Dear design team,

We are a hand therapy research group at a university hospital. We need a powered exoskeleton for the thumb and index finger of the right hand, so that patients can practise gripping virtual objects and feel them resist. We want five a year at about €6,000 each, with no separate tooling budget.

In the working posture, the back of the hand lies 12 mm above the index knuckle's centre and falls toward the wrist at 42 degrees. The finger pad is 70 mm from the knuckle. Fingertips measure up to 15 x 13 mm and thumbs up to 21 mm across. Thumb length varies by 10 mm, and a therapist must be able to adjust for it without tools.

At the finger pad we need 4.4 N, 50 mm/s and at least 35 mm of travel at every thumb setting. Position must read in steps of 0.2 mm or finer, and force up to 7 N in both closing and opening. If power is cut it must stay still, yet the patient must be able to push free with under 7 N.

It must survive 10 N sideways at the fingertip, 20 N upward or sideways at the thumb pad, 30 N where it is fastened to the hand, and a 50 N snag of its cable.

It should weigh no more than 130 g. A screen sits over the hand, so nothing may rise more than 50 mm above the knuckle's centre. Use is indoors and dry.

Our desk arm will sometimes carry it. The arm's coupling takes 25 mm of straight 6 mm round tube with a 2 mm cross pin 4 mm from the end, and pushes with up to 10 N. Our bench cabinet supplies 48 V and 5 V, and its cable ends in a twelve-way latching plug at 1.25 mm pitch.

We understand that you have a general instrument workshop, with suppliers for casting, moulding, forming, grinding, printing and electronics.

Kind regards,
Hand therapy research group

**Design reasoning**

**What the fingertip asks of the drive**

The centre of the fingertip's bore lies 71.3 mm from the knuckle. The required 4.4 N is therefore 4.4 x 0.0713 = 0.31 Nm. Peaks of 7 N size the structure and the force sensor, but the motor need not drive them. The difficult loads come from the side: 10 N at the fingertip is 0.71 Nm across the guide, and 20 N at the thumb pad twists its mount.

Mass limits the number of motors. The drive chosen below weighs 29 g with its rod, so driving the thumb as well would spend 58 g of the 130 g. The index finger moves, and the thumb rests in a tube that stays fixed during exercise.

**A motor that holds without power**

A small geared motor giving 5 mNm would need a ratio of about 63. One degree of backlash at the knuckle would then be 1.2 mm at the pad, against steps of 0.2 mm. It would also need a brake that the patient can overcome.

A twin walking piezo motor drives its rod directly with up to 20 N, or at up to 15 mm/s without load, runs from the cabinet's 48 V through a four-channel amplifier, and holds by friction up to 22 N. A 15.1 mm steel link joins the rod to the finger 17.5 mm from the knuckle. Over the stroke the effective lever is 16.0 to 17.6 mm:

- Force: 20 x 16.0 / 71.3 = 4.5 N at worst.
- Speed: 15 x 71.3 / 17.6 = 61 mm/s at worst, without load.
- Pushing free: 22 x 17.6 / 71.3 = 5.4 N along the pad's path. Square to the finger the lever is 64.2 mm, which gives 6.0 N.

A motor lying flat above the finger's 32 mm arc would have its rod at least 37.5 mm from the knuckle. The pad would then move at only 15 x 71.3 / 37.5 = 29 mm/s. Standing upright there, the motor would reach 32 + 21 = 53 mm, over the height limit.

So it sits behind the knuckle, with its rod falling 24 degrees toward the wrist. Its front lower corner clears the skin by 2.5 mm, which leaves room for a 1.8 mm saddle. At 30 degrees that corner would touch the skin.

**Turning about a knuckle that is already occupied**

No shaft can pass through the patient's joint. A hinge on the thumb side alone, with bearings 6 mm apart, would put 713 / 6 = 119 N on each under the side load. A 3 x 6 x 2.5 mm flanged bearing bears about 74 N at rest.

Two curved rails instead run between eight of these bearings, four in each cheek, centred on the knuckle. The bearing pairs stand 40 degrees apart and the finger's stops allow 39 degrees of motion, so each rail needs at least 79 degrees of track and has 94. In a normal pinch the rod and finger forces add to 25 N at most. The guide sees no more than 25 / sin 40° = 39 N at one pair, shared by both sides.

The rails are stainless steel 420, milled, hardened and ground, because a printed track would dent under the bearings. Two dowels align them, and turned sleeves set their spacing.

Each axle is clamped steel on steel in a collar bonded through the cheek. Outer axles fit closely and locate the rail. Inner axles can shift 0.15 mm each way before tightening, and are set against a gauge 0.02 mm thinner than the rail. This gives preload without tight printing tolerances. Shims take up the sideways error.

**Reading force wherever the finger lies**

A strain gauge 20 mm behind the pad would read 8 / 20 = 40 % high if the finger lay 8 mm further forward. The beam's tip is therefore a small load cell. A carriage holding the thimble hangs on two parallel leaves, each 0.6 mm thick and 14 mm long. It presses a film sensor through a steel puck.

A spring preloads the film with 8 N. A 7 N closing push raises that to 15 N at most, and a 7 N opening pull lowers it to 1 N. One 0 to 15 N film covers both.

Position comes from a magnetic scale that travels with the rod. A 25 µm count becomes about 0.11 mm at the pad.

**Adjusting the thumb by hand**

The thumb tube is screwed to a block on a dovetail under the frame's ledge. The ledge's outer half is a loose jaw, drawn in by an M3 bolt with a finger lever. The block moves 9 mm forward and 3 mm back from its reference setting, between stops in the jaw.

At 0.2 Nm the bolt pulls about 0.2 / (0.2 x 0.003) = 333 N. It sits 2.55 mm from the middle of the jaw's heel and 4.7 mm from that of the hook, so about 117 N reaches the dovetail. At a friction of 0.15, its two flanks alone hold at least 35 N along the slide.

The thimble meets the thumb tube at the end of a pinch, so the patient's grip passes from finger to thumb and not through the guide. A stop pin limits opening, and also limits closing when the thumb tube is off.

**Making five without tools**

There are nine kinds of printed part. Even at €3,000 a mould, nine moulds spread over five gloves would add €5,400 each, 90 % of the price. These parts are printed in resin, with collar seats and dowel holes sized afterward. Threads are in brass inserts, nuts or metal parts.

Metal is kept for concentrated loads and accurate faces:

- The motor bracket and the thumb's clamp jaw are milled from aluminium 6061-T6, and the rod clevis from 7075-T6.
- Collars, axle nuts, sleeves and the stop pin are turned from stainless steel 303.
- The link, clamp nut, sensor puck and spring cap are laser-cut from 304, and the scale's carrier is cut and folded from 430. The link's eyes are cut small, then reamed and honed.
- The arm's stem is bent from 6 x 0.5 mm tube in 304.

Motor, bearings, film, scale, spring, connectors, strap and standard fasteners are bought. The electronics supplier makes the two circuit boards.

**Leads that do not pull on the fingertip**

The film's tail leaves over the knuckle and arches above the motor to a plug tied to the bracket. The arch takes up the finger's travel, so the plug and the wires behind it stay still. Film, encoder and motor leads end at a wrist board, which amplifies the film signal and carries the twelve-way socket. The bench cable is tied to a ribbed lip on the saddle, so a snag bypasses the socket.

**Closing the guide, and opening it again**

The frame first receives its inserts, stem, collars, bearings and stop pin. The finger beam and rails are joined to the motor assembly through a shoulder screw. This unit slides sideways into the frame, and the inner cheek closes over it.

The film is then threaded and its puck, spring and cap fitted, followed by the thimble, thumb parts and strap. The thimble comes off by a hand-turned wing without disturbing the sensor. The shoulder screw lets finger and motor be parted for repair.

**Check against the brief**

- Force, 4.4 N: 4.5 N before guide friction. Only 0.1 N is spare, so this is to be tested. If friction takes it, the link must join the finger further out than 17.5 mm.
- Speed, 50 mm/s: 61 mm/s without load. The motor slows as the force rises and nearly stands at 20 N, so 4.4 N and 50 mm/s together are missed. The group must be asked whether it needs both at once, which takes a stronger motor. Speed under load is to be tested.
- Travel, 35 mm: about 39 mm is estimated at the least favourable thumb setting; to be tested.
- Position, 0.2 mm: met in one direction, 0.11 mm steps. With 0.03 mm of play each, the link's two eyes would add up to 0.27 mm at the pad when the force reverses, and miss the target there. The eyes are therefore honed to 0.01 mm of play each: 0.02 x 71.3 / 16.0 = 0.09 mm. With one 0.11 mm step that makes 0.20 mm and leaves nothing spare, so the reading on reversal is to be tested.
- Force reading, 7 N both ways: the range suffices only if the preload is 7.5 to 8 N: 8 + 7 fills it, and under 0.5 N the bench takes the film for open. The spring gives 3.8 N per mm, so the preload has to be measured as its cap is bonded. The film drifts by some percent and needs zeroing before each session; accuracy is to be tested.
- Power cut: the rod stays put, as asked. It slips at 6.0 N or less at the pad before guide friction, against the limit of 7 N; to be tested.
- Hand fit: met. The finger bore is 17.4 x 14.5 mm for 15 x 13 mm, the thumb bore 24 mm for 21 mm, and the saddle follows the given back of the hand.
- Thumb adjustment, 10 mm without tools: met, 12 mm.
- Height, 50 mm: met, about 43 mm with the finger fully open.
- Mass, 130 g: missed. The estimate is 148 g, including the stem. Thinner printed walls would cost strength, so the research group must be asked whether it accepts 148 g.
- Fingertip, 10 N sideways: the worst bearing is estimated at about 60 N of its 74 N from this load alone. A full pinch can add 39 / 2 = 20 N, and 80 N is a miss. Larger bearings, or pairs set further apart, have to be worked out and then tested.
- Thumb, 20 N: a resin jaw is estimated at 42 MPa against the resin's 45 MPa, and if it broke it could cut the patient. The jaw is therefore milled from aluminium 6061-T6, which yields near 240 MPa and adds about 3 g. The pad gives several millimetres. The thumb's mount stays the weakest place. The stress in its resin dovetail and ledge, with the thumb fully forward, is not shown: it has to be calculated, and the mount is to be tested.
- Hand fastening, 30 N: the 4 mm strap bar sees 30 x 16.6 / 4 / 6.28 = 20 MPa at most, under half the resin's 45 MPa. The walls that carry the bars are to be tested.
- Cable snag, 50 N: the lip is estimated below 25 MPa; to be tested.
- Desk arm: met for the stem, which has 30 mm of straight tube and sees 10 x 42 / 11 = 38 MPa, against a yield near 210 MPa. Its glued socket in the resin is to be tested.
- Cabinet: met for the voltages, with connectors rated 50 V, and for the socket's twelve ways and pitch. The motor's four-channel amplifier is not in the glove, and has to stand in the cabinet. The group must confirm that it can, and name its plug's make and pin order.
- Dry indoor use: met. The motor and wiring are open, so the glove must not be washed.
- Price, €6,000: not costed; suppliers' quotes are needed before release. One motor, a fixed thumb and printed parts without moulds serve it.

**18 g too much**

The model that follows is still 18 g over the limit, and its release waits for the group's answer on mass and for the other open points above.

design.py (build123d, millimetres) builds the pieces and their assembly, and ends with product, the parts list, where each made piece names the folder of its shop programs. Its other words: bodies: what moves as one, the first standing still; joins: how the copies of a body hold; joints: a tree, each at 0 in the pose drawn; after: joints that move first; holds_by: the pair that keeps a setting, or hand, or load; flexible: thin and springy; stops: copies that meet at the end of a range; loops: pins that close a linkage; couples: gears, screws, belts and cables; cables: drawn only; order: each copy with the way it comes from, and how far; show: about six seconds of the product at work; stands: false if it is held, hung or bolted down; mounted: what a wall, door or bench holds; comes_out: pulls right out; slings: cloth or cord fast to two bodies; carries: the load of its use; yearly: how many are made in a year; spec: the ratings, loads, sizes and flows of such a product; drives: what moves each axis; tools: tool points with their payload. Part 1 of 3:

FILE: design.py
"""Haptic pinch glove: one piezo motor swings an index finger beam about the wearer's knuckle, against a fixed thumb tube."""

from math import atan2, cos, degrees, hypot, radians, sin, sqrt, tan

from build123d import *


# X runs to the wrist, Y across the hand, Z up. Frame and finger pieces have their origin in the knuckle.
# Drive pieces are drawn in (s, n): s along the motor's rod, n above it, both from the knuckle.
KNUCKLE_Z = 53
SLOPE = 24  # the rod falls toward the wrist
PINCH, OPEN = 18.4, 18  # from the thumb tube as drawn to full open, 45 mm at the finger pad
CLOSE = 21  # so far that the thimble meets the thumb tube at every size
# The hand: the skin of its back lies this far over the knuckle's centre, and falls to the wrist at this angle
HAND_R, HAND_SLOPE = 12, 42


def over_hand(s, lift=0):
    """The point (s, n) that lies this far above the back of the hand."""
    angle = radians(HAND_SLOPE - SLOPE)
    return s, (HAND_R + lift - s * sin(angle)) / cos(angle)


def turned(point, angle, origin=(0, 0)):
    c, s = cos(radians(angle)), sin(radians(angle))
    return origin[0] + point[0] * c - point[1] * s, origin[1] + point[0] * s + point[1] * c


# Fasteners
M16, M2, M25, M3 = 1.6, 2, 2.5, 3
CLEAR = {M16: 1.8, M2: 2.2, M3: 3.3}
PITCH = {M16: 0.35, M2: 0.4, M25: 0.45, M3: 0.5}
NUT = {M2: (4, 1.6), M3: (5.5, 2.4)}  # ISO 4032: across flats, height
HEAD_H = {M2: 1.4, M3: 2}  # ISO 4017
SINK_D = 4.5  # ISO 10642 M2 head
INSERT = {M2: (3, 3), M3: (4, 5)}  # bond-in brass inserts: outside, length
GLUE_GAP = 0.2
PIN_D, PIN_PRESS, PIN_FIT = 2, 1.99, 2.03  # ISO 2338 dowels, and the holes that they are pressed into or slide in
PRINT_GAP, LEAD_IN = 0.2, 0.3

# Cheeks and guide bearings
CHEEK_Y, CHEEK_T = 14, 2.8
CHEEK_IN = CHEEK_Y - CHEEK_T
CHEEK_R = 32.3
CHEEK_REAR = [(29.5, 28, 2), (*over_hand(31.5), 2)]  # (s, n)
CHEEK_ARCH = [(2.4, 14.3, 10), (-4.2, 14.3, 2)]  # clears the knuckle
RAIL_R, RAIL_T = 23.5, 2
BEARING_D, BEARING_W, FLANGE_D, FLANGE_W = 6, 2.5, 7.2, 0.6  # MF63ZZ
RING_D = 4.2  # shoulder of the inner ring
PAIR_ANGLES = (0, 40)
AXLE_RADII = (RAIL_R + (RAIL_T + BEARING_D) / 2, RAIL_R - (RAIL_T + BEARING_D) / 2)
AXLES = [(r, a) for a in PAIR_ANGLES for r in AXLE_RADII]
# Each axle is a shoulder screw in a flanged steel collar that is bonded through the cheek. Screw, collar, shim, inner ring and nut are clamped steel on steel.
# The outer axles fit their collars and place the rail. The inner ones shift 0.15 each way in theirs while the nut is loose, which sets the preload
AXLE_D, AXLE_SHOULDER, AXLE_L = 3, 5, 8
AXLE_HOLE, SETTING_HOLE, COLLAR_D, COLLAR_T, COLLAR_SEAT = 3.02, 3.3, 6, 0.4, 4.5
BARREL_D, COLLAR_L = COLLAR_SEAT - 0.02, CHEEK_T + 0.2  # it stands proud, so that the screw's head bears on steel alone
AXLE_NUT_H, AXLE_NUT_FLATS, NOSE_H = 2.4, 4.5, 0.3  # slim enough to pass the rail
SHIM_T, SIDE_GAP = 0.5, 0.1  # each shim is picked from 0.1 to 0.9: it takes up the prints' error, and leaves this gap between flange and rail
BEARING_Y = CHEEK_IN - SHIM_T
# The stop pin is the nut of both front outer axles: it ties the cheeks together through a slot in the finger's arc
STOP_R, STOP_ANGLE = AXLES[0]
STOP_D, STOP_SLOT, STOP_L, STOP_TAP = 3.8, 4.5, 2 * (BEARING_Y - BEARING_W), 4
# A land along each cheek's crown stands clear of the finger's arc, and meets it only in a hard knock from the side
LAND_R, LAND_ANGLES, LAND_GAP = 30.4, (-3, 34), 0.3

# Side plate: x, and its outer face's distance from the middle at each of FLARE_Z
FLAT_Z, FLARE_Z = 11, (1, -9, -16, -27)
PLATE_ROWS = [(-12, 15.2, 17.6, 20, 25), (4, 15.2, 17.6, 20, 25), (19, 15.2, 17.5, 20, 25), (33, 15.6, 17.6, 20, 25),
              (45, 14.8, 16.6, 19, 23), (56, 13, 12.6, 13, 14), (63, 12.5, 11.6, 11.6, 11.6), (71, 12.5, 11.5, 11.5, 11.5)]
PLATE_EDGE = 1.2
SHOULDER_ANGLE = 41
PLATE_REAR = [(40.5, 7.6, 4), (43.5, 1.8, 3.5), (49, 1.4, 3), (57.5, -9.5, 3), (66.5, -7.5, 4.5), (68.5, -19, 5.5),
              (59, -21.5, 6), (54, -17.3, 3), (48, -18.5, 3), (42, -24.5, 2)]
PLATE_FRONT = [(-3.8, -24.5, 1.5), (-3.2, -14, 30), (-0.3, -1, 4), (-3.6, 16, 40)]
PLATE_NOSE_X, PLATE_NOSE_R = -4.2, 2
DIMPLES, DIMPLE_D, DIMPLE_DEEP = [(23.6, 15.8, 14), (46.4, -2, 14.8)], 5.4, 1
LEDGE_X, LEDGE_Y, LEDGE_Z, LEDGE_R = (-1, 48), (-27, -16), (-24.5, -15), 1.2
LEDGE_CUTS, LEDGE_NOSE, JAW_GAP = (4.5, 7), (-3.2, -17.6), 0.1
# Inside, the plate thickens toward the ledge, and a cove joins it to the saddle: they carry the thumb's side push
BACKING_Y, BACKING_NOSE, BACKING_R = -12.6, (-1.5, 9), 2.5
BACKING = [(BACKING_NOSE[0], LEDGE_Z[0], 0), (41, LEDGE_Z[0], 0), (45, -20.5, 0), (19, 2, 0), (1, 2, 0)]
COVE, COVE_ALONG = [(-14.5, 0.5, 0), (-14.5, -6, 0), (-13, -6, 0), (-11.6, -1, 3), (-7, 0.2, 0), (-7, 0.5, 0)], (1, 40)  # (y, over the hand), and along the hand
GUSSET_X, GUSSET_W = (9.8, 43.3), 7
GUSSET = [(-25.5, -16, 0), (-17.3, -16, 0), (-16.3, -10.5, 0), (-17.3, -10.5, 0), (-25.5, -13.8, 0)]  # (y, z)

# Strap, and the staples that it is folded round
BAR_D, STRAP_W, STRAP_T, EYE_L = 4, 12, 2, 9
STRAP_SLOT = 3.5  # behind each bar: passes the webbing where its hook tape is sewn on, 3 thick
BAR_SPAN = STRAP_W + BAR_D + 0.6
NEAR_BAR, NEAR_BAR_LEAN, NEAR_BAR_ROOT = (-7, -16.7, -11.9), 11, 5  # it leans with the plate's flare
FAR_BAR, FAR_BAR_LEAN = (27, CHEEK_Y + STRAP_SLOT + BAR_D / 2, 11), 26
FAR_LUG, FAR_LUG_D = (20.6, 24.8), 6.4
NEAR_EYE_ANGLE, FAR_EYE_ANGLE = 20, 40  # off the Y axis
# Round the palm: (behind the knuckle along the hand, y, above its bones)
STRAP_WAY = [(13.5, 14, -19), (20, 34, -24), (24, 53, -30), (25, 64, -22), (24, 62, -10), (20, 50, 2), (16, 38, 11)]
STRAP_END = [(2.5, 7), (1.5, 16), (-6, 22.5), (-16.5, 24)]  # its free end, from the near bar

# Saddle and bridge between the cheeks, in (s, n). The saddle's underside lies on the back of the hand
SADDLE_T, SADDLE_LOW, FOOT_TOP, FOOT_REAR, LIP_N = 1.8, -4, 12.3, 31, -0.6
FOOT = [(*over_hand(18.9), 1), (18.9, 10, 1), (22.9, FOOT_TOP, 1)]
SADDLE = [*FOOT, (FOOT_REAR, FOOT_TOP, 1), (*over_hand(FOOT_REAR, SADDLE_T), 0), (46.5, LIP_N, 0), (53.3, LIP_N, 1), (54.3, 4.5, 0), (54.3, 9, 0),
          (57.5, 13.3, 1), (64.6, 13.3, 2), (64.6, SADDLE_LOW, 5.5), (*over_hand(51), 10)]
SADDLE_NOTCH = (47.5, 5.6)  # the stem leaves behind and below this corner
# An apron runs on from the saddle to the knuckle, from cheek to cheek: it keeps the skin from the rails' ends and the link, and stiffens the side plate
APRON_NOSE = [(*over_hand(8, SADDLE_T), 10), (*over_hand(2.9, 1.1), 0.45), (*over_hand(2.5), 0.45)]
# A lip keeps the bracket and the wrist board off the skin. Its thick rear end grows from the stem's socket, and has a slot for the bench cable's tie
LIP = [(*over_hand(32), 0.3), (32, 3.2, 0.3), (*over_hand(35, SADDLE_T), 2), (46.5, LIP_N, 0), (59, LIP_N, 1), (59, SADDLE_LOW, 1), (*over_hand(51), 10)]
LIP_Y, LIP_R, TIE_AT, TIE_SLOT = 19, 3, (54, 15.5), (3, 1.5)
LIP_RIB_S, LIP_RIB = (54.5, 58), 3.5
FOOT_SCREW, FOOT_DOWEL, LUG_DOWEL = (26.9, 8.6), (21.9, 8.4), (56.9, 7.6)
BRACKET_DOWELS = [FOOT_DOWEL, LUG_DOWEL]
DOWEL_DEEP, FOOT_DOWEL_L, LUG_DOWEL_L = 5, 12, 8
BRIDGE = [(19.5, 27.5, 0), (28.8, 27.5, 1), (28.8, 20, 1), (19.5, 20, 0)]
BRIDGE_SCREW, HOOK_ROOM = (26, 24.5), 1
LUG_SCREW, LUG_NUT_Y = (61, 10.6), -8

# Stem for the haptic arm
STEM_D, STEM_WALL, STEM_R, STEM_BEND = 6, 0.5, 13, 120
STEM_AT, STEM_END_Y, STEM_LEG, STEM_TAIL = (59, 1.6), 4, 13.5, 30  # both ends
STEM_MOUTH_Y, STEM_PIN_Y, STEM_PIN_L, STEM_HOLE = -9, -2.5, 10, 2.2
ARM_HOLE, ARM_HOLE_FROM_END = 2.2, 4  # for the cross pin of the arm's coupling

# Motor: twin walking piezo, 20 N
MOTOR_L, MOTOR_W, MOTOR_H, MOTOR_CHAMFER = 22, 11, 21, 2.3
MOTOR_S, ROD_N = 42.5, 15.5
MOTOR_HOLE_S, MOTOR_HOLE_N = 7, 8.5
# Three corner holes hold it: the upper screw takes the rear one, clear of the encoder's threads in the bracket's edge
MOTOR_SCREWS = [(MOTOR_S + i * MOTOR_HOLE_S, ROD_N + k * MOTOR_HOLE_N) for i, k in ((1, 1), (-1, -1), (1, -1))]
ROD_W, ROD_L, ROD_S = 3, 50, 21
STATOR_L, STATOR_BASE, LEG_L, LEG_H, PAD_H = 13, 1.4, 2.6, 3.8, 0.3
MOTOR_LEAD = ((4.4, 8.6), (-6.2, -5), (-1.2, 2.2))  # the potted block that its lead leaves
LEG_S = (-5.2, -2, 2, 5.2)

# Link and clevis: a leverage of 4.1 to 4.4 to the finger pad, where 20 N at the rod give 4.5 to 4.9 N
CRANK_R, CLEVIS_S = 17.5, 15
LINK_L = hypot(CLEVIS_S, CRANK_R - ROD_N)
LINK_W, LINK_T = 4.6, 2.5
LINK_EYE = PIN_D + 0.01  # honed: play here shows 4.5 times larger at the finger pad
LINK_HEAD_D, LINK_BORE_D, LINK_HEAD_H, LINK_SHOULDER, LINK_THREAD = 3.5, 3.7, 1, 7, 2  # the shoulder screw that parts finger and motor again


def rod_travel(angle):
    """How far the rod stands back from its drawn place, with the finger opened by this angle."""
    return CRANK_R * sin(radians(angle)) + sqrt(LINK_L**2 - (CRANK_R * cos(radians(angle)) - ROD_N) ** 2) - CLEVIS_S


ROD_FORWARD, ROD_BACK = -rod_travel(-CLOSE), rod_travel(OPEN)
ROD_SPARE = 0.3  # the finger's stops come first, so that the rod's fittings carry the motor's force only
CLEVIS_W, CLEVIS_H, CLEVIS_NOSE = 5.2, 5.4, 2.5
CLEVIS_L = round(MOTOR_S - MOTOR_L / 2 - ROD_BACK - ROD_SPARE - CLEVIS_S, 1)
FORK_W, FORK_DEEP, SLOT_R = LINK_T + 0.3, 3.8, 1.3
ROD_SEAT = ROD_W + GLUE_GAP

# Rails, at angles from the link pin
RAIL_FROM, RAIL_TO, RAIL_ROOT_R, RAIL_END_R = -52, 42, 0.5, 0.8
WEB_Y, WEB_R, WEB_TAIL_R, LOBE_R, LOBE_BLEND = (3, 5), 16.7, 20.5, 2.7, 3
RAIL_Y = BEARING_Y - FLANGE_W - SIDE_GAP
# Two dowels, 14 apart, keep the tracks in line. The screws draw the rails onto two steel sleeves, which set their width, and epoxy fills the gap to the beam
RAIL_SCREWS, RAIL_DOWELS = [(19.6, -33.5), (19.6, -19)], [(19.6, -46), (21, -5)]  # radius, angle
SLEEVE_D, RAIL_GLUE = 3.4, 0.15

# Finger beam. The tip is drawn in (a, u): a along the beam from the sensing spot, u above it.
TIP, TIP_SLOPE = (-77, 15.2), 24
BEAM_W, ROOT_W, BEAM_EDGE = 17, 24.5, 1.8
BEAM_TOP, BEAM_BOTTOM, BEAM_FRONT = 0.9, -5.3, 5.5
BEAM_KNEE, BEAM_UNDER_KNEE = 37.8, 38.6
ROOT_TOP, ROOT_TOE, FLARE_X = (-16, 31.8), (-9.4, 11.6), -39
ARCH = [((-6, 4), 14), ((-42, 14.5), 10.5)]  # room for the finger's first bone
ROOT_POCKET, POCKET_W = [(-36, 26.5, 1), (-17, 26.5, 2), (-15, 10, 0), (-36, 10, 0)], 13.5
ROOT_DRAIN, DRAIN_D = (-13.2, 16), 1.3
ARC_R, ARC_W, ARC_LIP_R, ARC_ROOT, ARC_END = 32, 19.4, 30.9, -58, 33
LINK_ROOM = 3
FILM_W, FILM_T, FILM_U, FILM_LIFT = 14, 0.2, -2.3, 14
FILM_DIP_X, FILM_SEAM = 18, 11  # from here on the tail is free to bend
CHANNEL_W, CHANNEL_H = FILM_W + 0.5, 0.9
# The beam ends in a load cell. The film lies on a fixed tongue. Round it, a carriage for the thimble hangs on two parallel leaves, which let it move
# square to the film and take every moment and side push: the film reads 0.9 of the push, within 6 % wherever the finger lies. All are one print
TONGUE_END, TONGUE_BOTTOM, FLOAT = -6, -4.3, 0.4
LEAF_W, LEAF_T, LEAF_ROOT, LEAF_TOP, HOOD_U = 13.6, 0.6, 19, -0.3, 0.15
SLIT_END = LEAF_ROOT + 2  # beyond the leaves' root, where it makes no notch in them
CARRIAGE_A, CARRIAGE_U = (-7, 5), (-5.9, 1.6)
# A stud in the carriage's roof bears on the middle of a steel puck. A wave spring under the tongue, shut in by a bonded cap like the puck, loads the film
# with 8 N: closing adds to that, and opening takes from it, so that the 7 N peak stays within the film's 0 to 15 N both ways
PUCK_D, PUCK_H, STUD_D, STUD_H = 8, 0.6, 2, 0.3
SPRING_D, SPRING_BORE, SPRING_FREE, SPRING_FITTED, SPRING_FORCE = 6, 4.8, 3.6, 1.5, 8
SPRING_U = CARRIAGE_U[0] + PUCK_H
# The tail arches over the motor, drifts toward the bracket, and turns back into its plug, which is tied to the bracket's ear. Arch and turn give the finger's travel
FILM_ARCH, FILM_DRIFT_X, FILM_CURL, FILM_CURL_R = [(48, 26.5, 40), (69.5, 15, 30)], (20, 66, 77), 18.5, 5
TAIL_PLUG, TAIL_GRIP, TAIL_W = (7, 8.2, 2.5), 2, 7.6  # three ways at 2.54 mm
TAIL_PLUG_AT, TAIL_PLUG_LEAN, CORE_PITCH = (71.5, 7), 20, 5.08  # the end that its cores leave, in (s, n)
EAR_L, EAR_H, EAR_NIB = 7, 3, (2.4, 1)  # the nib keeps the tie on
TIE_X, TIE_W, TIE_T, TIE_HEAD = 3, 1.8, 0.8, 3.2

# Thimble: open at both ends for fingers of any length. The wing frees it by hand, to change it for another size
THIMBLE_A, THIMBLE_W, THIMBLE_TOP, THIMBLE_H, THIMBLE_R = (-8.2, 8.6), 21, 3.1, 26, 7.8
THIMBLE_WALL, THIMBLE_FLOOR, THIMBLE_BORE_TOP, THIMBLE_EDGE = 1.8, 1.5, -6.9, 1.2
THIMBLE_LIP = (3, 9)  # its floor runs on under the finger: length, height
THIMBLE_BOLT, THIMBLE_BOLT_L, THIMBLE_BOSS_D, THIMBLE_BOSS_Y = (0, 1), 25, 6.2, (-10.7, 11.8)
THIMBLE_MOUTH = 0.5  # clear of the beam
WING_R, WING_L, WING_TIP_R, WING_T, WING_Y, WING_ANGLE = 3.2, 10, 0.8, 2.6, -11, 10
WING_HUB_D = 4.6  # passes the thimble's near wall, and clamps the carriage to the far one

# Thumb
THUMB_AXIS, THUMB_D, THUMB_BORE = (-8.3, 14), 28, 24
THUMB_DROP = 0.5  # the bore lies low, for a thicker tongue
THUMB_TIP_X, THUMB_RING_X, THUMB_CUT, THUMB_BLEND = -61.8, (-29.2, -8), (-24, -11), 6.5
THUMB_TIP_R, THUMB_EDGE = 6.5, 0.6
THUMB_EDGES = [(1, 1), (3, -6)]  # at tip and ring: the far edge falls to a deep root
# The tail is a channel round the thumb, which swells behind the block's front and tapers behind the first screws
TAIL_X, TAIL_Y, TAIL_TOP, TAIL_R, TAIL_SWELL = 31.5, -14.7, 9.5, 16, (-8, -3)
TAIL_SECTION = [(TAIL_Y, TAIL_TOP, 0), (-7.5, TAIL_TOP, 0), (-7.5, 0, 0), (8, 0, 0), (8, -14, 0), (-6, -14, 0), (TAIL_Y, -7, 0)]  # (y, z)
TAIL_TAPER, TAIL_RISE = [(-20, 8), (22, -10.5)], [(8, -15), (22, -8)]  # (x, y), and (x, z)
TAIL_BLEND_X, TAIL_BLEND_R = (-15, -10, -2.5), 10  # the ring's rear edge runs out into the tail's top edge
THUMB_SCREWS = [(x, z) for x in (3.7, 27.3) for z in (-2.2, 4.6)]
THUMB_SCREW_Y = -12.1  # the heads lie inside
BLOCK_X, BLOCK_Y, BLOCK_BOTTOM, BLOCK_R = (-7.7, 38.6), -19.2, (-5.7, -8.2), 4
# The block's dovetail slides under the seam of the ledge, whose outer half is a loose jaw. A fin on the dovetail meets both ends of a pocket in the jaw
RIB_FROM, RIB_Y, RIB_NECK, RIB_H, RIB_FLANK = 1, -20.6, 3, 2.2, 25
FIN_X, FIN_W, FIN_H, FIN_R, FIN_GAP = (35, BLOCK_X[1]), 1.6, 5, 0.4, 0.3
# Round the bolt the jaw is solid, and stands just clear of the frame between heel and hook. It thins toward its nose, and the hook's root is rounded
JAW_HEEL, JAW_RELIEF, JAW_TAPER_X = 1.6, 0.5, (8, 19)
HOOK_R, HOOK_RELIEF = 0.5, 0.7
SIZE_RANGE = (-9, 3)  # from the drawn setting
CLAMP = (22, -18.6)
PLATE_NUT = (9, 6, 2.5)  # broad enough not to crush the ledge
CLAMP_NUT_Y = -16.5
WASHER_D, WASHER_BORE, WASHER_T, CLAMP_L = 7, 3.2, 0.5, 16
LEVER_R, LEVER_L, LEVER_TIP_R, LEVER_T, LEVER_ANGLE = 6, 17.5, 2.4, 4.2, 22
LEVER_HUB = 0.3  # lifts the lever clear of the thumb block

# Motor bracket, in (s, n)
BRACKET_Y, BRACKET_T, BRACKET_TOP = MOTOR_W / 2, 3.5, 26.5
BRACKET_LOW, WINDOW, WINDOW_D = 3.5, (43, 14), 12
EAR = [(*turned((x, -TAIL_PLUG[2] / 2 - down), TAIL_PLUG_LEAN, TAIL_PLUG_AT), r) for x, down, r in (
    (-7.4, 0, 2.6), (EAR_L, 0, 0.5), (EAR_L, EAR_H + EAR_NIB[1], 0.5), (EAR_L - EAR_NIB[0], EAR_H, 2.6), (-9, EAR_H, 3))]
BRACKET = [*FOOT, (31.8, FOOT_TOP, 2.6), (31.8, BRACKET_TOP, 1), (54.5, BRACKET_TOP, 1), (54.5, 14.5, 2.6), (65, 14.5, 3.5),
           *EAR, (59.5, BRACKET_LOW, 3), (28.2, BRACKET_LOW, 3)]
MOTOR_BORE_D, MOTOR_BORE_DEEP, TAP_DEEP, TAP_DRILL_DEEP = 3.4, 1.7, 3.9, 4.8

# Encoder
BOARD_T = 0.8
ENCODER_S, ENCODER_Y, BOARD_R = (32, 53.3), (-6.8, 9.8), 1
ENCODER_CORNERS = [(ENCODER_S[i], ENCODER_Y[k]) for i, k in ((0, 0), (1, 0), (1, 1), (0, 1))]
ENCODER_SCREWS = [(s, BRACKET_Y + BRACKET_T / 2) for s in (35.5, 45.2)]
CHIP_S, CHIP_H, READ_GAP = 42.5, 1.2, 0.5
SCALE_Y, SCALE_W, SCALE_T, SCALE_S = -2.6, 4, 1.3, (28, 54)
SCALE_N = BRACKET_TOP + BOARD_T + CHIP_H + READ_GAP
CARRIER_T, CARRIER_S, HOOK_H = 0.5, (21.5, 59.5), 2.8
CARRIER_GLUE = 0.15  # the glue line takes up the stack's error, while a shim on the chip sets the reading gap
END_BLOCK_S = round(MOTOR_S + MOTOR_L / 2 + ROD_FORWARD + ROD_SPARE, 1)
END_BLOCK_Y, END_BLOCK_L, END_BLOCK_TOP_L, END_BLOCK_NOSE = (-6, 2.8), 5.8, 0.5, 5.6
SOCKET_L, SOCKET_H, PLUG_OUT = 4.3, 2.9, 2  # JST SH, 1 mm pitch
ENCODER_SOCKET = (50.4, 4.1)

# Wrist board, in (s, n)
WRIST_S, WRIST_N, WRIST_T, SPACER_D, SPACER_H = (33, 55.8), (-0.2, 24.8), 1.6, 4, 1.5
WRIST_CORNERS = [over_hand(WRIST_S[0], SADDLE_T + 0.4), (46.5, WRIST_N[0]), (WRIST_S[1], WRIST_N[0]), (WRIST_S[1], WRIST_N[1]), (WRIST_S[0], WRIST_N[1])]
WRIST_SCREWS = [(39, 5.6), (39, 22)]
WRIST_SOCKET_S, WRIST_SOCKETS = 52.9, {"film": (3.7, 2), "motor": (11.3, 5), "encoder": (19.9, 4)}  # n, ways
HOST_AT, HOST_WAYS, HOST_PITCH, HOST_W, HOST_H = (43.8, 13.6), 12, 1.25, 4.25, 4.2  # JST GH


def polar(r, angle):
    """A point at this angle from the upright, leaning toward the wrist."""
    return r * sin(radians(angle)), r * cos(radians(angle))


def from_drive(s, n):
    return turned((s, n), -SLOPE)


def from_tip(a, u):
    return turned((a, u), TIP_SLOPE, TIP)


def side(y, slope=0, origin=(0, 0)):
    """A plane for side views at y, whose normal looks toward the thumb side."""
    return Plane((origin[0], y, origin[1]), (cos(radians(slope)), 0, sin(radians(slope))), (0, -1, 0))


def outline(corners, plane=Plane.XY):
    """A polygon from (x, y, corner radius)."""
    with BuildSketch(plane) as sketch:
        with BuildLine():
            Polyline([c[:2] for c in corners], close=True)
        make_face()
        for x, y, r in corners:
            if r:
                fillet(sketch.vertices().sort_by_distance((x, y, 0))[0], r)
    return sketch.sketch


def slab(corners, y0, y1, slope=0, origin=(0, 0), mode=Mode.ADD):
    """Extrudes a side view from y0 to y1."""
    return extrude(outline(corners, side(y0, slope, origin)), y1 - y0, dir=(0, 1, 0), mode=mode)


def bore(places, d, y0, y1, slope=0, origin=(0, 0), mode=Mode.SUBTRACT):
    """Round holes, or bosses, from y0 to y1."""
    with BuildSketch(side(y0, slope, origin)) as rounds:
        with Locations(places):
            Circle(d / 2)
    return extrude(rounds.sketch, y1 - y0, dir=(0, 1, 0), mode=mode)


def lead_in(places, d, y, facing, slope=0):
    """Chamfers the mouths of bores in the face at y, which looks along +Y or -Y."""
    with Locations([Plane(side(y, slope).from_local_coords(place), z_dir=(0, -facing, 0)) for place in places]):
        Cone(d / 2 + LEAD_IN, d / 2 - LEAD_IN, 2 * LEAD_IN, align=(Align.CENTER, Align.CENTER, Align.MIN), mode=Mode.SUBTRACT)


def box(xs, ys, zs, mode=Mode.ADD):
    with Locations((xs[0], ys[0], zs[0])):
        return Box(xs[1] - xs[0], ys[1] - ys[0], zs[1] - zs[0], align=Align.MIN, mode=mode)


def sector(r0, r1, a0, a1, plane=Plane.XY):
    with BuildSketch(plane) as sketch:
        with BuildLine():
            ThreePointArc(polar(r1, a0), polar(r1, (a0 + a1) / 2), polar(r1, a1))
            Line(polar(r1, a1), polar(r0, a1))
            ThreePointArc(polar(r0, a1), polar(r0, (a0 + a1) / 2), polar(r0, a0))
            Line(polar(r0, a0), polar(r1, a0))
        make_face()
    return sketch.sketch


def teardrop(r0, length, r1, plane=Plane.XY):
    """Two circles on X and their tangents."""
    c = (r0 - r1) / length
    s = sqrt(1 - c * c)
    with BuildSketch(plane) as sketch:
        with BuildLine():
            ThreePointArc((r0 * c, r0 * s), (-r0, 0), (r0 * c, -r0 * s))
            Line((r0 * c, -r0 * s), (length + r1 * c, -r1 * s))
            ThreePointArc((length + r1 * c, -r1 * s), (length + r1, 0), (length + r1 * c, r1 * s))
            Line((length + r1 * c, r1 * s), (r0 * c, r0 * s))
        make_face()
    return sketch.sketch


def hexagon(flats, plane=Plane.XY, rotation=0):
    with BuildSketch(plane) as sketch:
        RegularPolygon(flats / 2, 6, major_radius=False, rotation=rotation)
    return sketch.sketch


def spun(points):
    """A half section from (radius, z), to revolve about Z."""
    return outline([(*p, 0)[:3] for p in points], Plane.XZ)


def cheek_crown():
    """The corners whose fillets give both cheeks their nose and the arc over the bearings."""
    return [(PLATE_NOSE_X, CHEEK_R, PLATE_NOSE_R), (CHEEK_R * tan(radians(SHOULDER_ANGLE / 2)), CHEEK_R, CHEEK_R)]


def bearing_seats(way):
    """What each cheek has for the guide: a land beside the finger's arc, notched for the flanges, and seats for four collars."""
    seats, land = [polar(*axle) for axle in AXLES], ARC_W / 2 + LAND_GAP
    with BuildPart() as lands:
        extrude(sector(LAND_R, ARC_R, *LAND_ANGLES, side(way * land)), CHEEK_IN + 0.5 - land, dir=(0, way, 0))
        bore(seats, FLANGE_D + 2 * LAND_GAP, -CHEEK_Y, CHEEK_Y)
    add(lands.part)
    bore(seats, COLLAR_SEAT, 0, way * (CHEEK_Y + 1))
    bore(seats, COLLAR_D + 2 * PRINT_GAP, 0, way * (CHEEK_IN + COLLAR_T))


def near_bar():
    return Plane(NEAR_BAR, (1, 0, 0), (0, -cos(radians(NEAR_BAR_LEAN)), sin(radians(NEAR_BAR_LEAN))))


def far_bar():
    return Plane(FAR_BAR, (0, -1, 0), (cos(radians(FAR_BAR_LEAN)), 0, sin(radians(FAR_BAR_LEAN))))


def strap_bar(plane, reach):
    """A round staple: the bar lies along the plane's Y, and its two arms run along X."""
    with BuildPart() as staple:
        with BuildLine(plane) as path:
            FilletPolyline((reach, -BAR_SPAN / 2), (0, -BAR_SPAN / 2), (0, BAR_SPAN / 2), (reach, BAR_SPAN / 2), radius=BAR_D / 2 + 0.2)
        with BuildSketch(Plane(path.line @ 0, z_dir=path.line % 0)):
            Circle(BAR_D / 2)
        sweep(path=path.wire())
    return staple.part


def plate_section(row, depths):
    """A cut across the side plate, between two depths under its outer face."""
    x, *flare = row
    with BuildSketch(Plane.YZ.offset(x)) as sketch:
        with BuildLine():
            for depth in depths:
                Line((depth - CHEEK_Y, CHEEK_R + 3), (depth - CHEEK_Y, FLAT_Z))
                Spline([(depth - CHEEK_Y, FLAT_Z), *((depth - y, z) for y, z in zip(flare, FLARE_Z))],
                       tangents=[(0, -1), (flare[-2] - flare[-1], FLARE_Z[-1] - FLARE_Z[-2])])
            Line([(depth - CHEEK_Y, CHEEK_R + 3) for depth in depths])
            Line([(depth - flare[-1], FLARE_Z[-1]) for depth in depths])
        make_face()
    return sketch.sketch.face()


def side_plate():
    """The shell that lies against the thumb side of the hand."""
    with BuildPart() as plate:
        loft([plate_section(row, (0, CHEEK_T)) for row in PLATE_ROWS])
        slab([*cheek_crown(), *PLATE_REAR, *PLATE_FRONT], -30, 0, mode=Mode.INTERSECT)
        rim = [f for f in plate.faces() if abs(f.normal_at().Y) < 0.01]
        outer = [e for f in plate.faces() if f.normal_at().Y < -0.5 for e in f.edges()]
        fillet([e for e in outer if any(e.is_same(r) for f in rim for r in f.edges())], PLATE_EDGE)
    return plate.part


def flank(way, top):
    """One side of the dovetail in (y, z), from its neck to this height over it."""
    return [(RIB_Y + way * (RIB_NECK / 2 + h * tan(radians(RIB_FLANK))), LEDGE_Z[0] + h, 0) for h in (0, top)]


def along_x(corners, x0, x1, mode=Mode.ADD):
    """Extrudes an end view from x0 to x1."""
    return extrude(outline(corners, Plane.YZ.offset(x0)), x1 - x0, dir=(1, 0, 0), mode=mode)


def ledge_side():
    (x0, x1), (z0, z1) = LEDGE_X, LEDGE_Z
    return [(x0, z0, 0), (x1 - LEDGE_CUTS[1], z0, 0), (x1, z1, 0), (x0 + LEDGE_CUTS[0], z1, 0)]


def apron(rear):
    return [*APRON_NOSE, (*over_hand(rear), 0), (*over_hand(rear, SADDLE_T), 0)]


def make_frame():
    shell, wall = side_plate(), RIB_Y
    with BuildPart() as frame:
        # Saddle and apron over the back of the hand, and the plate's backing, trimmed to the inside of the shell; then the saddle's lip
        s, n = SADDLE_NOTCH
        slab(SADDLE, wall, STEM_MOUTH_Y, -SLOPE)
        slab([(s, n, 0), (s + 20, n, 0), (s + 20, -10, 0), (s, -10, 0)], wall, STEM_MOUTH_Y, -SLOPE, mode=Mode.SUBTRACT)
        slab(apron(FOOT_REAR - 1), wall, BRACKET_Y, -SLOPE)
        with BuildPart():
            along_x([(wall, LEDGE_Z[0], 0), (BACKING_Y, LEDGE_Z[0], BACKING_R), (BACKING_Y, FLAT_Z, 0), (wall, FLAT_Z, 0)], BACKING_NOSE[0], LEDGE_X[1])
            slab(BACKING, wall, 0, mode=Mode.INTERSECT)
            extrude(outline([(BACKING_NOSE[0], LEDGE_Y[1] - 0.5, 0), (BACKING_NOSE[1], BACKING_Y, 0), (BACKING_NOSE[0], BACKING_Y, 0)]), 30, both=True, mode=Mode.SUBTRACT)
        across = Plane(Rot(0, HAND_SLOPE, 0) * Pos(COVE_ALONG[0], 0, HAND_R) * Location(Plane.YZ))
        extrude(outline(COVE, across), COVE_ALONG[1] - COVE_ALONG[0], dir=across.z_dir)
        loft([plate_section(row, (CHEEK_T / 2, 40)) for row in PLATE_ROWS], mode=Mode.INTERSECT)
        slab(SADDLE, STEM_MOUTH_Y, BRACKET_Y, -SLOPE)
        slab(apron(FOOT[0][0] - PRINT_GAP), BRACKET_Y, CHEEK_IN - PRINT_GAP, -SLOPE)
        with BuildPart():
            slab(LIP, BRACKET_Y, LIP_Y, -SLOPE)
            s0, s1, top = LIP[0][0], LIP[4][0], Plane(Rot(0, SLOPE, 0))
            extrude(outline([(s0, 0, 0), (s1, 0, 0), (s1, LIP_Y, LIP_R), (s0, LIP_Y, LIP_R)], top), 10, both=True, mode=Mode.INTERSECT)
            with Locations(top.location * Pos(*TIE_AT)):
                Box(*TIE_SLOT, 10, mode=Mode.SUBTRACT)
            rib = [(BRACKET_Y, LIP_N, 0), (BRACKET_Y + LIP_RIB, LIP_N, 0), (BRACKET_Y, LIP_N + LIP_RIB, 0)]
            extrude(outline(rib, Plane(top.location * Location(Plane.YZ.offset(LIP_RIB_S[0])))), LIP_RIB_S[1] - LIP_RIB_S[0], dir=top.x_dir)
        add(shell)
        # The ledge's fixed half, with one flank of the dovetail, and two gussets over the jaw
        with BuildPart() as ledge:
            slab([(LEDGE_NOSE[0], LEDGE_Z[0], 0), *((x, z, 0) for x, z, r in PLATE_REAR[:-3:-1]), *ledge_side()[2:], (*LEDGE_NOSE, 0)], wall, LEDGE_Y[1])
            fillet(ledge.faces().sort_by(Axis.Y)[-1].edges().filter_by(lambda e: e.center().Z < LEDGE_Z[1] - 1), LEDGE_R)
        for x in GUSSET_X:
            with BuildPart() as gusset:
                along_x(GUSSET, x - GUSSET_W / 2, x + GUSSET_W / 2)
                fillet([e for e in gusset.edges() if e.length > GUSSET_W + 1 and e.center().Z > LEDGE_Z[1]], 0.8)
        (neck, top), roof = flank(1, RIB_H + PRINT_GAP), LEDGE_Z[1] + JAW_GAP
        along_x([(LEDGE_Y[0], neck[1] - 1, 0), (neck[0], neck[1] - 1, 0), neck, top, (wall, top[1], 0), (wall, roof, 0), (LEDGE_Y[0], roof, 0)],
                LEDGE_NOSE[0] - 2, LEDGE_X[1] + 2, Mode.SUBTRACT)
        bore([CLAMP], CLEAR[M3], *LEDGE_Y)
        with BuildSketch(side(CLAMP_NUT_Y, 0, CLAMP)):
            RectangleRounded(PLATE_NUT[0] + GLUE_GAP, PLATE_NUT[1] + GLUE_GAP, 1)
        extrude(amount=CLAMP_NUT_Y - BACKING_Y - 1, mode=Mode.SUBTRACT)
        # Bridge to the inner cheek, outside the finger's arc, relieved under the scale's hook
        with BuildPart():
            slab(BRIDGE, -CHEEK_IN - 1, CHEEK_IN, -SLOPE)
            bore([(0, 0)], 2 * ARC_R + 1.2, -CHEEK_Y, CHEEK_Y)
            with Locations(Rot(0, SLOPE, 0) * Pos(BRIDGE[0][0], SCALE_Y, BRIDGE[0][1])):
                Box(20, SCALE_W + 2 * HOOK_ROOM, 2 * HOOK_ROOM, mode=Mode.SUBTRACT)
        # The strap's staple: the plate's edge is cut back for its slot, and both arms run on into the plate as tapered roots
        with BuildSketch(near_bar()):
            RectangleRounded(BAR_D + 2 * STRAP_SLOT, STRAP_W + 1, 0.5)
        extrude(amount=2 * BAR_D, both=True, mode=Mode.SUBTRACT)
        add(strap_bar(near_bar(), -NEAR_BAR[0]))
        with Locations([Plane(near_bar().from_local_coords((-NEAR_BAR[0], way * BAR_SPAN / 2)), z_dir=(1, 0, 0)) for way in (1, -1)]):
            Cone(BAR_D / 2, BAR_D / 4, NEAR_BAR_ROOT, align=(Align.CENTER, Align.CENTER, Align.MIN))
        bearing_seats(-1)
        for x, z, y in DIMPLES:
            bore([(x, z)], DIMPLE_D, -y - 3, DIMPLE_DEEP - y)
        # Dowels and inserts for bracket and cheek
        bore(BRACKET_DOWELS, PIN_FIT, BRACKET_Y - DOWEL_DEEP - 1, BRACKET_Y, -SLOPE)
        lead_in(BRACKET_DOWELS, PIN_FIT, BRACKET_Y, 1, -SLOPE)
        for place, d, y in ((FOOT_SCREW, M3, BRACKET_Y), (BRIDGE_SCREW, M2, CHEEK_IN)):
            bore([place], INSERT[d][0] + GLUE_GAP, y - INSERT[d][1], y, -SLOPE)
            bore([place], CLEAR[d], y - INSERT[d][1] - 3, y, -SLOPE)
            lead_in([place], INSERT[d][0] + GLUE_GAP, y, 1, -SLOPE)
        # Bolt through the rear lug, with its nut sunk in the outer face
        bore([LUG_SCREW], CLEAR[M3], -CHEEK_Y, BRACKET_Y, -SLOPE)
        extrude(hexagon(NUT[M3][0] + PRINT_GAP, side(LUG_NUT_Y, 0, from_drive(*LUG_SCREW))), 6, mode=Mode.SUBTRACT)
        # Socket for the stem, a closed ring with 2.4 of wall, and its cross pin
        bore([STEM_AT], STEM_D + GLUE_GAP, STEM_MOUTH_Y, STEM_END_Y, -SLOPE)
        bore([STEM_AT], STEM_D + 1.6, wall, STEM_MOUTH_Y, -SLOPE)
        lead_in([STEM_AT], STEM_D + GLUE_GAP, STEM_MOUTH_Y, -1, -SLOPE)
        with Locations(Rot(0, SLOPE, 0) * Pos(STEM_AT[0], STEM_PIN_Y, STEM_AT[1] - 1)):
            Cylinder(PIN_FIT / 2, STEM_PIN_L + 3, mode=Mode.SUBTRACT)
    return frame.part


def make_clamp_jaw():
    """Its heel bears on the frame, and its hook draws the dovetail up against the ledge."""
    (y0, y1), (z0, z1), heel, back, thin = LEDGE_Y, LEDGE_Z, RIB_Y, RIB_Y - JAW_RELIEF, RIB_Y - FIN_W - 2 * FIN_GAP
    hook, top, over_rib, under_heel = flank(-1, PRINT_GAP)[1], flank(-1, RIB_H + HOOK_RELIEF)[1], z0 + RIB_H, z1 - JAW_HEEL
    with BuildPart() as jaw:
        slab(ledge_side(), y0, y1)
        fillet([e for e in jaw.edges() if e.center().Y < y1 - 1 and e.center().Z > z0 + 0.1], LEDGE_R)
        along_x([(y0 - 1, hook[1], 0), hook, (*top[:2], HOOK_R), (back, top[1], 0), (back, under_heel - JAW_RELIEF, 1), (heel, under_heel, 0),
                 (heel, z1 - 0.5, 0), (heel - 1.5, z1 + 1, 0), (y0 - 1, z1 + 1, 0)], *LEDGE_X, Mode.INTERSECT)
        bore([CLAMP], WASHER_BORE, y0, heel)
        # The thin nose, and the pocket for the fin's travel. The pocket is milled from its open side, and its round corners lie above the fin
        nose = [(LEDGE_X[0], thin, 0), (JAW_TAPER_X[0], thin, 0), (JAW_TAPER_X[1], heel, 0), (LEDGE_X[0], heel, 0)]
        extrude(outline(nose, Plane.XY.offset(over_rib)), under_heel - over_rib, dir=(0, 0, 1), mode=Mode.SUBTRACT)
        front, rear, r = FIN_X[0] + SIZE_RANGE[0], FIN_X[1] + SIZE_RANGE[1], FIN_R + FIN_GAP
        roof = z0 + FIN_H + r
        slab([(front, over_rib, 0), (front, roof, r), (rear, roof, r), (rear, over_rib, 0)], thin, heel, mode=Mode.SUBTRACT)
    return jaw.part


def make_inner_cheek():
    with BuildPart() as cheek:
        slab([*cheek_crown(), (*turned((14, CHEEK_R), -SHOULDER_ANGLE), 10), *((*from_drive(s, n), r) for s, n, r in CHEEK_REAR), *CHEEK_ARCH], CHEEK_IN, CHEEK_Y)
        fillet(cheek.faces().sort_by(Axis.Y)[-1].edges(), 1)
        bore([FAR_LUG], FAR_LUG_D, CHEEK_IN, CHEEK_Y, mode=Mode.ADD)
        # The foot stands on the bracket's arm
        slab([(*over_hand(FOOT[0][0] + 0.6, 0.2), 1), *FOOT[1:], (FOOT_REAR - 0.5, FOOT_TOP, 1), (*over_hand(FOOT_REAR - 0.5, 1), 2)], BRACKET_Y + BRACKET_T, CHEEK_IN + 1, -SLOPE)
        add(strap_bar(far_bar(), FAR_BAR[1] - CHEEK_IN - 1))
        bearing_seats(1)
        bore([FOOT_DOWEL], PIN_FIT, BRACKET_Y, CHEEK_Y, -SLOPE)
        lead_in([FOOT_DOWEL], PIN_FIT, BRACKET_Y + BRACKET_T, -1, -SLOPE)
        bore([FOOT_SCREW], CLEAR[M3], BRACKET_Y, CHEEK_Y, -SLOPE)
        bore([BRIDGE_SCREW], CLEAR[M2], CHEEK_IN, CHEEK_Y, -SLOPE)
    return cheek.part


def crest(a0, a1):
    """The corner whose fillet follows the arc's back between two angles."""
    return (*polar(ARC_R / cos(radians(a1 - a0) / 2), (a0 + a1) / 2), ARC_R - 0.01)


def film_corners():
    """The film's underside: along the beam, over its knee, and the two dips before and behind the arc."""
    dip = crest(-FILM_LIFT, FILM_LIFT)[1] - FILM_DIP_X * tan(radians(FILM_LIFT))
    return [(*from_tip(-FILM_W / 2, FILM_U), 0), (*from_tip(BEAM_KNEE, FILM_U), 10), (-FILM_DIP_X, dip, 25), (FILM_DIP_X, dip, 40)]


def ribbon(corners, width, thickness):
    """A flat band that lies on a rounded polyline in the middle plane."""
    with BuildPart() as band:
        with BuildLine(side(0)) as path:
            FilletPolyline([c[:2] for c in corners], radius=[c[2] for c in corners[1:-1]])
        way = Vector(corners[1][0] - corners[0][0], 0, corners[1][1] - corners[0][1])
        with BuildSketch(Plane((corners[0][0], 0, corners[0][1]), (0, 1, 0), way)):
            Rectangle(width, thickness, align=(Align.CENTER, Align.MIN))
        sweep(path=path.wire())
    return band.part


def tip_slab(along, up, width, mode=Mode.ADD, r=0):
    """A block in the beam's tip, between two values of a and two of u."""
    slab([(along[i], up[k], r) for i, k in ((0, 0), (1, 0), (1, 1), (0, 1))], -width / 2, width / 2, TIP_SLOPE, TIP, mode)


def load_cell():
    """What the beam's tip has for the film: two leaves, the carriage that they guide, and the tongue between them"""
    (a0, a1), (low, high) = CARRIAGE_A, CARRIAGE_U
    floor, stud = TONGUE_BOTTOM - FLOAT, FILM_U + FILM_T + PUCK_H
    leaves, free = [(LEAF_TOP - LEAF_T, LEAF_TOP), (floor - LEAF_T, floor)], (a1, LEAF_ROOT)
    tip = Pos(TIP[0], 0, TIP[1]) * Rot(0, -TIP_SLOPE, 0)
    # Three slots and a round-ended slit down each side free the leaves: the upper one under a hood, the lower one flush with the beam's underside
    for up in ((LEAF_TOP, HOOD_U), (FILM_U, leaves[0][0]), (floor, TONGUE_BOTTOM)):
        tip_slab(free, up, CHANNEL_W, Mode.SUBTRACT, 0.18)
    for u0, u1 in ((FILM_U + 0.2, HOOD_U), (low, TONGUE_BOTTOM)):
        with BuildSketch(Plane(tip * Pos((a1 + SLIT_END) / 2, 0, u0))) as slits:
            with GridLocations(0, (CHANNEL_W + LEAF_W) / 2, 1, 2):
                SlotOverall(SLIT_END - a1, (CHANNEL_W - LEAF_W) / 2)
        extrude(slits.sketch, u1 - u0, mode=Mode.SUBTRACT)
    # The carriage: a sleeve with a lead-in, notched for the thimble's bolt
    with BuildPart() as carriage:
        tip_slab(CARRIAGE_A, CARRIAGE_U, BEAM_W)
        chamfer(carriage.faces().sort_by_distance((TIP[0] + 3 * a0, 0, TIP[1] + a0))[0].edges(), LEAD_IN)
        tip_slab((a0 - 1, a1 + 1), (floor, stud + STUD_H), FILM_W + 2 * FLOAT, Mode.SUBTRACT)
        with BuildSketch(side(0, TIP_SLOPE, TIP)):
            with Locations((THIMBLE_BOLT[0], high)):
                SlotCenterToCenter(2 * (high - THIMBLE_BOLT[1]), CLEAR[M2], rotation=90)
        extrude(amount=BEAM_W, both=True, mode=Mode.SUBTRACT)
    add(carriage.part)
    for up in leaves:
        tip_slab((a1 - 0.5, BEAM_FRONT + 0.5), up, LEAF_W)
    tip_slab((TONGUE_END, BEAM_FRONT + 0.5), (TONGUE_BOTTOM, FILM_U), FILM_W)
    # The stud over the puck, the spring's way through the floor into its seat, and the cap's recess
    for d, u, height, mode in ((STUD_D, stud, STUD_H + 0.1, Mode.ADD), (SPRING_D + 2 * PRINT_GAP, SPRING_U, SPRING_FITTED, Mode.SUBTRACT),
                               (PUCK_D + GLUE_GAP, low, PUCK_H, Mode.SUBTRACT)):
        with Locations(tip * Pos(0, 0, u)):
            Cylinder(d / 2, height, align=(Align.CENTER, Align.CENTER, Align.MIN), mode=mode)


def make_finger_beam():
    half = ROOT_W / 2
    film = film_corners()
    with BuildPart() as beam:
        # The angled beam, which widens and deepens toward the knuckle
        slab([(*from_tip(BEAM_FRONT, BEAM_TOP), 0), (*from_tip(BEAM_KNEE, BEAM_TOP), 8), (*ROOT_TOP, 0), (*ROOT_TOE, 2),
              (*from_tip(BEAM_UNDER_KNEE, BEAM_BOTTOM), 7), (*from_tip(BEAM_FRONT, BEAM_BOTTOM), 0)], -half - 1, half + 1)
        plan = [(TIP[0], BEAM_W / 2, 0), (FLARE_X, BEAM_W / 2, 30), (ROOT_TOP[0] - 3, half, 15), (0, half, 0)]
        extrude(outline([*plan, *((x, -y, r) for x, y, r in plan[::-1])]), 40, dir=(0, 0, 1), mode=Mode.INTERSECT)
        front = from_tip(BEAM_FRONT, BEAM_BOTTOM)[0]
        fillet([e for e in beam.edges() if e.center().X > front and (abs(e.center().Y) > 1 or (e.center() - Vector(ROOT_TOP[0], 0, ROOT_TOP[1])).length < 0.1)], BEAM_EDGE)
        (a, r0), (b, r1) = ARCH
        add(Solid.make_cone(r0, r1, hypot(b[0] - a[0], b[1] - a[1]), Plane((a[0], 0, a[1]), z_dir=(b[0] - a[0], 0, b[1] - a[1]))), mode=Mode.SUBTRACT)
        slab(ROOT_POCKET, -POCKET_W / 2, POCKET_W / 2, mode=Mode.SUBTRACT)
        bore([ROOT_DRAIN], DRAIN_D, -half, half)
        # The arc: a core between the rails, a back on top of them, and a lip that carries the film and covers the bearings
        with BuildPart():
            for r0, w in ((WEB_R, 2 * (WEB_Y[0] - RAIL_GLUE)), (RAIL_R + RAIL_T / 2 + 0.1, 2 * WEB_Y[1]), (ARC_LIP_R, ARC_W)):
                extrude(sector(r0, ARC_R, ARC_ROOT, ARC_END, side(0, -SLOPE)), w / 2, both=True)
            slab([(*film[2][:2], 0), (*polar(ARC_R, -FILM_LIFT), 0), (*polar(ARC_LIP_R + 0.3, -FILM_LIFT), 0), (*polar(ARC_LIP_R + 0.3, ARC_ROOT + SLOPE), 0)], -ARC_W / 2, ARC_W / 2)
            slab([(-LINK_ROOM, LINK_ROOM, LINK_ROOM), (40, LINK_ROOM, 0), (40, -15, 0), (-LINK_ROOM, -15, 0)], -half, half, OPEN - SLOPE, from_drive(0, CRANK_R), Mode.SUBTRACT)
        # The slot whose ends meet the stop pin
        short = degrees((STOP_SLOT - STOP_D) / 2 / STOP_R)
        with BuildSketch(side(0)):
            with BuildLine(mode=Mode.PRIVATE):
                way = CenterArc((0, 0), STOP_R, 90 - STOP_ANGLE - CLOSE + short, CLOSE + OPEN - 2 * short)
            SlotArc(way, STOP_SLOT)
        extrude(amount=half, both=True, mode=Mode.SUBTRACT)
        # The front dowel places the beam; the sleeves and the rear dowel pass with room for the epoxy
        front_dowel, rear_dowel = [[polar(*dowel)] for dowel in RAIL_DOWELS]
        bore([polar(*screw) for screw in RAIL_SCREWS], SLEEVE_D + GLUE_GAP, -half, half, -SLOPE)
        bore(rear_dowel, PIN_D + 1, -half, half, -SLOPE)
        bore(front_dowel, PIN_FIT, -WEB_Y[0], WEB_Y[0], -SLOPE)
        lead_in(front_dowel, PIN_FIT, WEB_Y[0] - RAIL_GLUE, 1, -SLOPE)
        load_cell()
        add(ribbon([(*from_tip(LEAF_ROOT - 1, FILM_U), 0), *film[1:3], (*polar(ARC_R, -FILM_LIFT), 0)], CHANNEL_W, CHANNEL_H), mode=Mode.SUBTRACT)
    return beam.part

def make_thimble():
    (a0, a1), half, (lip, lip_h) = THIMBLE_A, THIMBLE_W / 2, THIMBLE_LIP
    inner, bottom = half - THIMBLE_WALL, THIMBLE_TOP - THIMBLE_H
    with BuildPart() as thimble:
        along_x([(-half, THIMBLE_TOP, THIMBLE_EDGE), (-half, bottom, THIMBLE_R), (half, bottom, THIMBLE_R), (half, THIMBLE_TOP, THIMBLE_EDGE)], a0, a1 + lip)
        floor, r = bottom + THIMBLE_FLOOR, THIMBLE_R - THIMBLE_WALL
        along_x([(-inner, THIMBLE_BORE_TOP, 4), (-inner, floor, r), (inner, floor, r), (inner, THIMBLE_BORE_TOP, 4)], a0, a1 + lip, Mode.SUBTRACT)
        slab([(a1, THIMBLE_TOP + 1, 0), (a1, bottom + lip_h / 2, lip_h), (a1 + lip, bottom - 0.5, 0), (a1 + lip + 1, bottom - 0.5, 0), (a1 + lip + 1, THIMBLE_TOP + 1, 0)],
             -THIMBLE_W, THIMBLE_W, mode=Mode.SUBTRACT)
        ends = [e for f in thimble.faces() if abs(f.normal_at().X) > 0.5 for e in f.edges()]
        fillet([e for e in ends if sum(e.is_same(other) for other in ends) == 1], 0.4)
        bore([THIMBLE_BOLT], THIMBLE_BOSS_D, *THIMBLE_BOSS_Y, mode=Mode.ADD)
        # The pocket slides onto the carriage. Behind that it flares, and stands clear of the beam
        (end, mouth), low, high = CARRIAGE_A, CARRIAGE_U[0] - PRINT_GAP / 2, CARRIAGE_U[1] + PRINT_GAP / 2
        box((end - FLOAT, a1), (-BEAM_W / 2 - LEAD_IN, BEAM_W / 2), (low, high), Mode.SUBTRACT)
        flare = [(mouth - 1.5, BEAM_W / 2 - 0.1, 0), (mouth, BEAM_W / 2 + THIMBLE_MOUTH, 0), (a1 + 1, BEAM_W / 2 + THIMBLE_MOUTH, 0)]
        extrude(outline([*flare, *((a, -y, 0) for a, y, _ in flare[::-1])], Plane.XY.offset(low)), high - low, dir=(0, 0, 1), mode=Mode.SUBTRACT)
        # The wing's hub passes the near wall, and the nut lies in the far one
        bore([THIMBLE_BOLT], WING_HUB_D + PRINT_GAP, THIMBLE_BOSS_Y[0], LEAD_IN - BEAM_W / 2)
        bore([THIMBLE_BOLT], CLEAR[M2], *THIMBLE_BOSS_Y)
        extrude(hexagon(NUT[M2][0] + GLUE_GAP, side(THIMBLE_BOSS_Y[1], 0, THIMBLE_BOLT)), NUT[M2][1], mode=Mode.SUBTRACT)
    return thimble.part


def make_thimble_wing():
    """The bolt's hexagon head is keyed in it."""
    with BuildPart() as wing:
        extrude(teardrop(WING_R, WING_L, WING_TIP_R), WING_T)
        fillet(wing.faces().sort_by(Axis.Z)[-1].edges(), 0.4)
        Cylinder(WING_HUB_D / 2, -BEAM_W / 2 - WING_Y, align=(Align.CENTER, Align.CENTER, Align.MAX))
        Hole(CLEAR[M2] / 2)
        extrude(hexagon(NUT[M2][0] + GLUE_GAP, Plane.XY.offset(WING_T)), -HEAD_H[M2], mode=Mode.SUBTRACT)
    return wing.part


def make_sensor_puck():
    """A second one is the spring's cap."""
    with BuildPart() as puck:
        Cylinder(PUCK_D / 2, PUCK_H, align=(Align.CENTER, Align.CENTER, Align.MIN))
    return puck.part


def rail_web(stock=0):
    """The rail's outline in (s, n), with grinding stock on its outer track."""
    r = RAIL_R + RAIL_T / 2 + stock
    with BuildSketch() as web:
        add(sector(WEB_R, r, RAIL_FROM, 0))
        add(sector(WEB_TAIL_R, r, 0, RAIL_TO))
        tail = polar(WEB_TAIL_R, RAIL_TO)
        lean = atan2(tail[1] - CRANK_R, tail[0]) + atan2(LOBE_R, sqrt(tail[0] ** 2 + (tail[1] - CRANK_R) ** 2 - LOBE_R**2))
        add(outline([(LOBE_R * sin(lean), CRANK_R - LOBE_R * cos(lean), 0), (*tail, 0), (*polar(RAIL_R, RAIL_TO / 2), 0), (0, RAIL_R - 1, 0), (0, CRANK_R, 0)]))
        with Locations((0, CRANK_R)):
            Circle(LOBE_R)
        fillet(web.vertices().sort_by_distance((-LOBE_R, WEB_R, 0))[0], LOBE_BLEND)
        for corner in (tail, polar(r, RAIL_TO), polar(r, RAIL_FROM), polar(WEB_R, RAIL_FROM)):
            fillet(web.vertices().sort_by_distance((*corner, 0))[0], RAIL_END_R)
    return web.sketch


def rail_blank():
    """Its back lies on z = 0, and its track stands up."""
    web, height, inner = WEB_Y[1] - WEB_Y[0], RAIL_Y - WEB_Y[0], RAIL_R - RAIL_T / 2
    with BuildPart() as rail:
        extrude(rail_web(), height, dir=(0, 0, 1))
        revolve(spun([(0, web), (inner, web, RAIL_ROOT_R), (inner, height + 1), (0, height + 1)]), Axis.Z, mode=Mode.SUBTRACT)
        with Locations([Plane((*polar(*dowel), 0), z_dir=(0, 0, -1)) for dowel in RAIL_DOWELS]):
            CounterSinkHole(PIN_PRESS / 2, PIN_PRESS / 2 + LEAD_IN, counter_sink_angle=90)
    return rail.part


def make_near_rail():
    with BuildPart() as rail:
        add(rail_blank())
        with Locations(Plane.XY.offset(WEB_Y[1] - WEB_Y[0])):
            with Locations([polar(*screw) for screw in RAIL_SCREWS]):
                CounterSinkHole(CLEAR[M2] / 2, SINK_D / 2, counter_sink_angle=90)
            with Locations((0, CRANK_R)):
                CounterBoreHole(PIN_FIT / 2, LINK_BORE_D / 2, LINK_HEAD_H)
    return rail.part


def make_far_rail():
    with BuildPart() as rail:
        add(rail_blank())
        with Locations([polar(*screw) for screw in RAIL_SCREWS]):
            Hole(M2 / 2)
        with Locations((0, CRANK_R)):
            Hole(M16 / 2)
        mirror(about=Plane.YZ, mode=Mode.REPLACE)
    return rail.part


def make_rail_sleeve():
    return make_ring(SLEEVE_D, CLEAR[M2], 2 * WEB_Y[0])


def collar(hole):
    """Its barrel is bonded in the cheek and carries the screw's head, and its flange carries the shim."""
    r, end = hole / 2, COLLAR_T - COLLAR_L
    with BuildPart() as bush:
        revolve(spun([(r, end), (BARREL_D / 2, end), (BARREL_D / 2, 0), (COLLAR_D / 2, 0), (COLLAR_D / 2, COLLAR_T), (r, COLLAR_T)]), Axis.Z)
    return bush.part


def make_axle_collar():
    return collar(AXLE_HOLE)


def make_setting_collar():
    return collar(SETTING_HOLE)


def nut_blank():
    """A hexagon, on a nose that bears on the inner ring alone."""
    extrude(hexagon(AXLE_NUT_FLATS, Plane.XY.offset(NOSE_H)), AXLE_NUT_H - NOSE_H)
    Cylinder(RING_D / 2, NOSE_H, align=(Align.CENTER, Align.CENTER, Align.MIN))


def make_axle_nut():
    with BuildPart() as nut:
        nut_blank()
        Hole(M25 / 2)
    return nut.part


def make_stop_pin():
    """A long axle nut, tapped at both ends. The finger's slot passes over its round end."""
    with BuildPart() as pin:
        nut_blank()
        Cylinder(STOP_D / 2, STOP_L, align=(Align.CENTER, Align.CENTER, Align.MIN))
        Hole((M25 - PITCH[M25]) / 2)
        with Locations(Plane((0, 0, 0), z_dir=(0, 0, -1)), Plane.XY.offset(STOP_L)):
            Hole(M25 / 2, STOP_TAP)
    return pin.part


def make_drive_link():
    with BuildPart() as link:
        with BuildSketch():
            with Locations((LINK_L / 2, 0)):
                SlotCenterToCenter(LINK_L, LINK_W)
            with Locations((0, 0), (LINK_L, 0)):
                Circle(LINK_EYE / 2, mode=Mode.SUBTRACT)
        extrude(amount=LINK_T)
    return link.part


def make_rod_clevis():
    """Its origin lies on the pin, in line with the rod. The pin slides in by hand, and retaining compound holds it in both ears."""
    with BuildPart() as clevis:
        box((-CLEVIS_NOSE, CLEVIS_L), (-CLEVIS_W / 2, CLEVIS_W / 2), (-CLEVIS_H / 2, CLEVIS_H / 2))
        with BuildSketch():
            with Locations((FORK_DEEP, 0)):
                RectangleRounded(4 * FORK_DEEP, FORK_W, SLOT_R, align=(Align.MAX, Align.CENTER))
        extrude(amount=CLEVIS_H, both=True, mode=Mode.SUBTRACT)
        with BuildSketch(Plane.XY.offset(-ROD_SEAT / 2)):
            with Locations((ROD_S - CLEVIS_S - SLOT_R, 0)):
                RectangleRounded(CLEVIS_L, ROD_SEAT, SLOT_R, align=(Align.MIN, Align.CENTER))
        extrude(amount=CLEVIS_H, mode=Mode.SUBTRACT)
        bore([(0, 0)], PIN_FIT, -CLEVIS_W, CLEVIS_W)
        lead_in([(0, 0)], PIN_FIT, -CLEVIS_W / 2, -1)
    return clevis.part
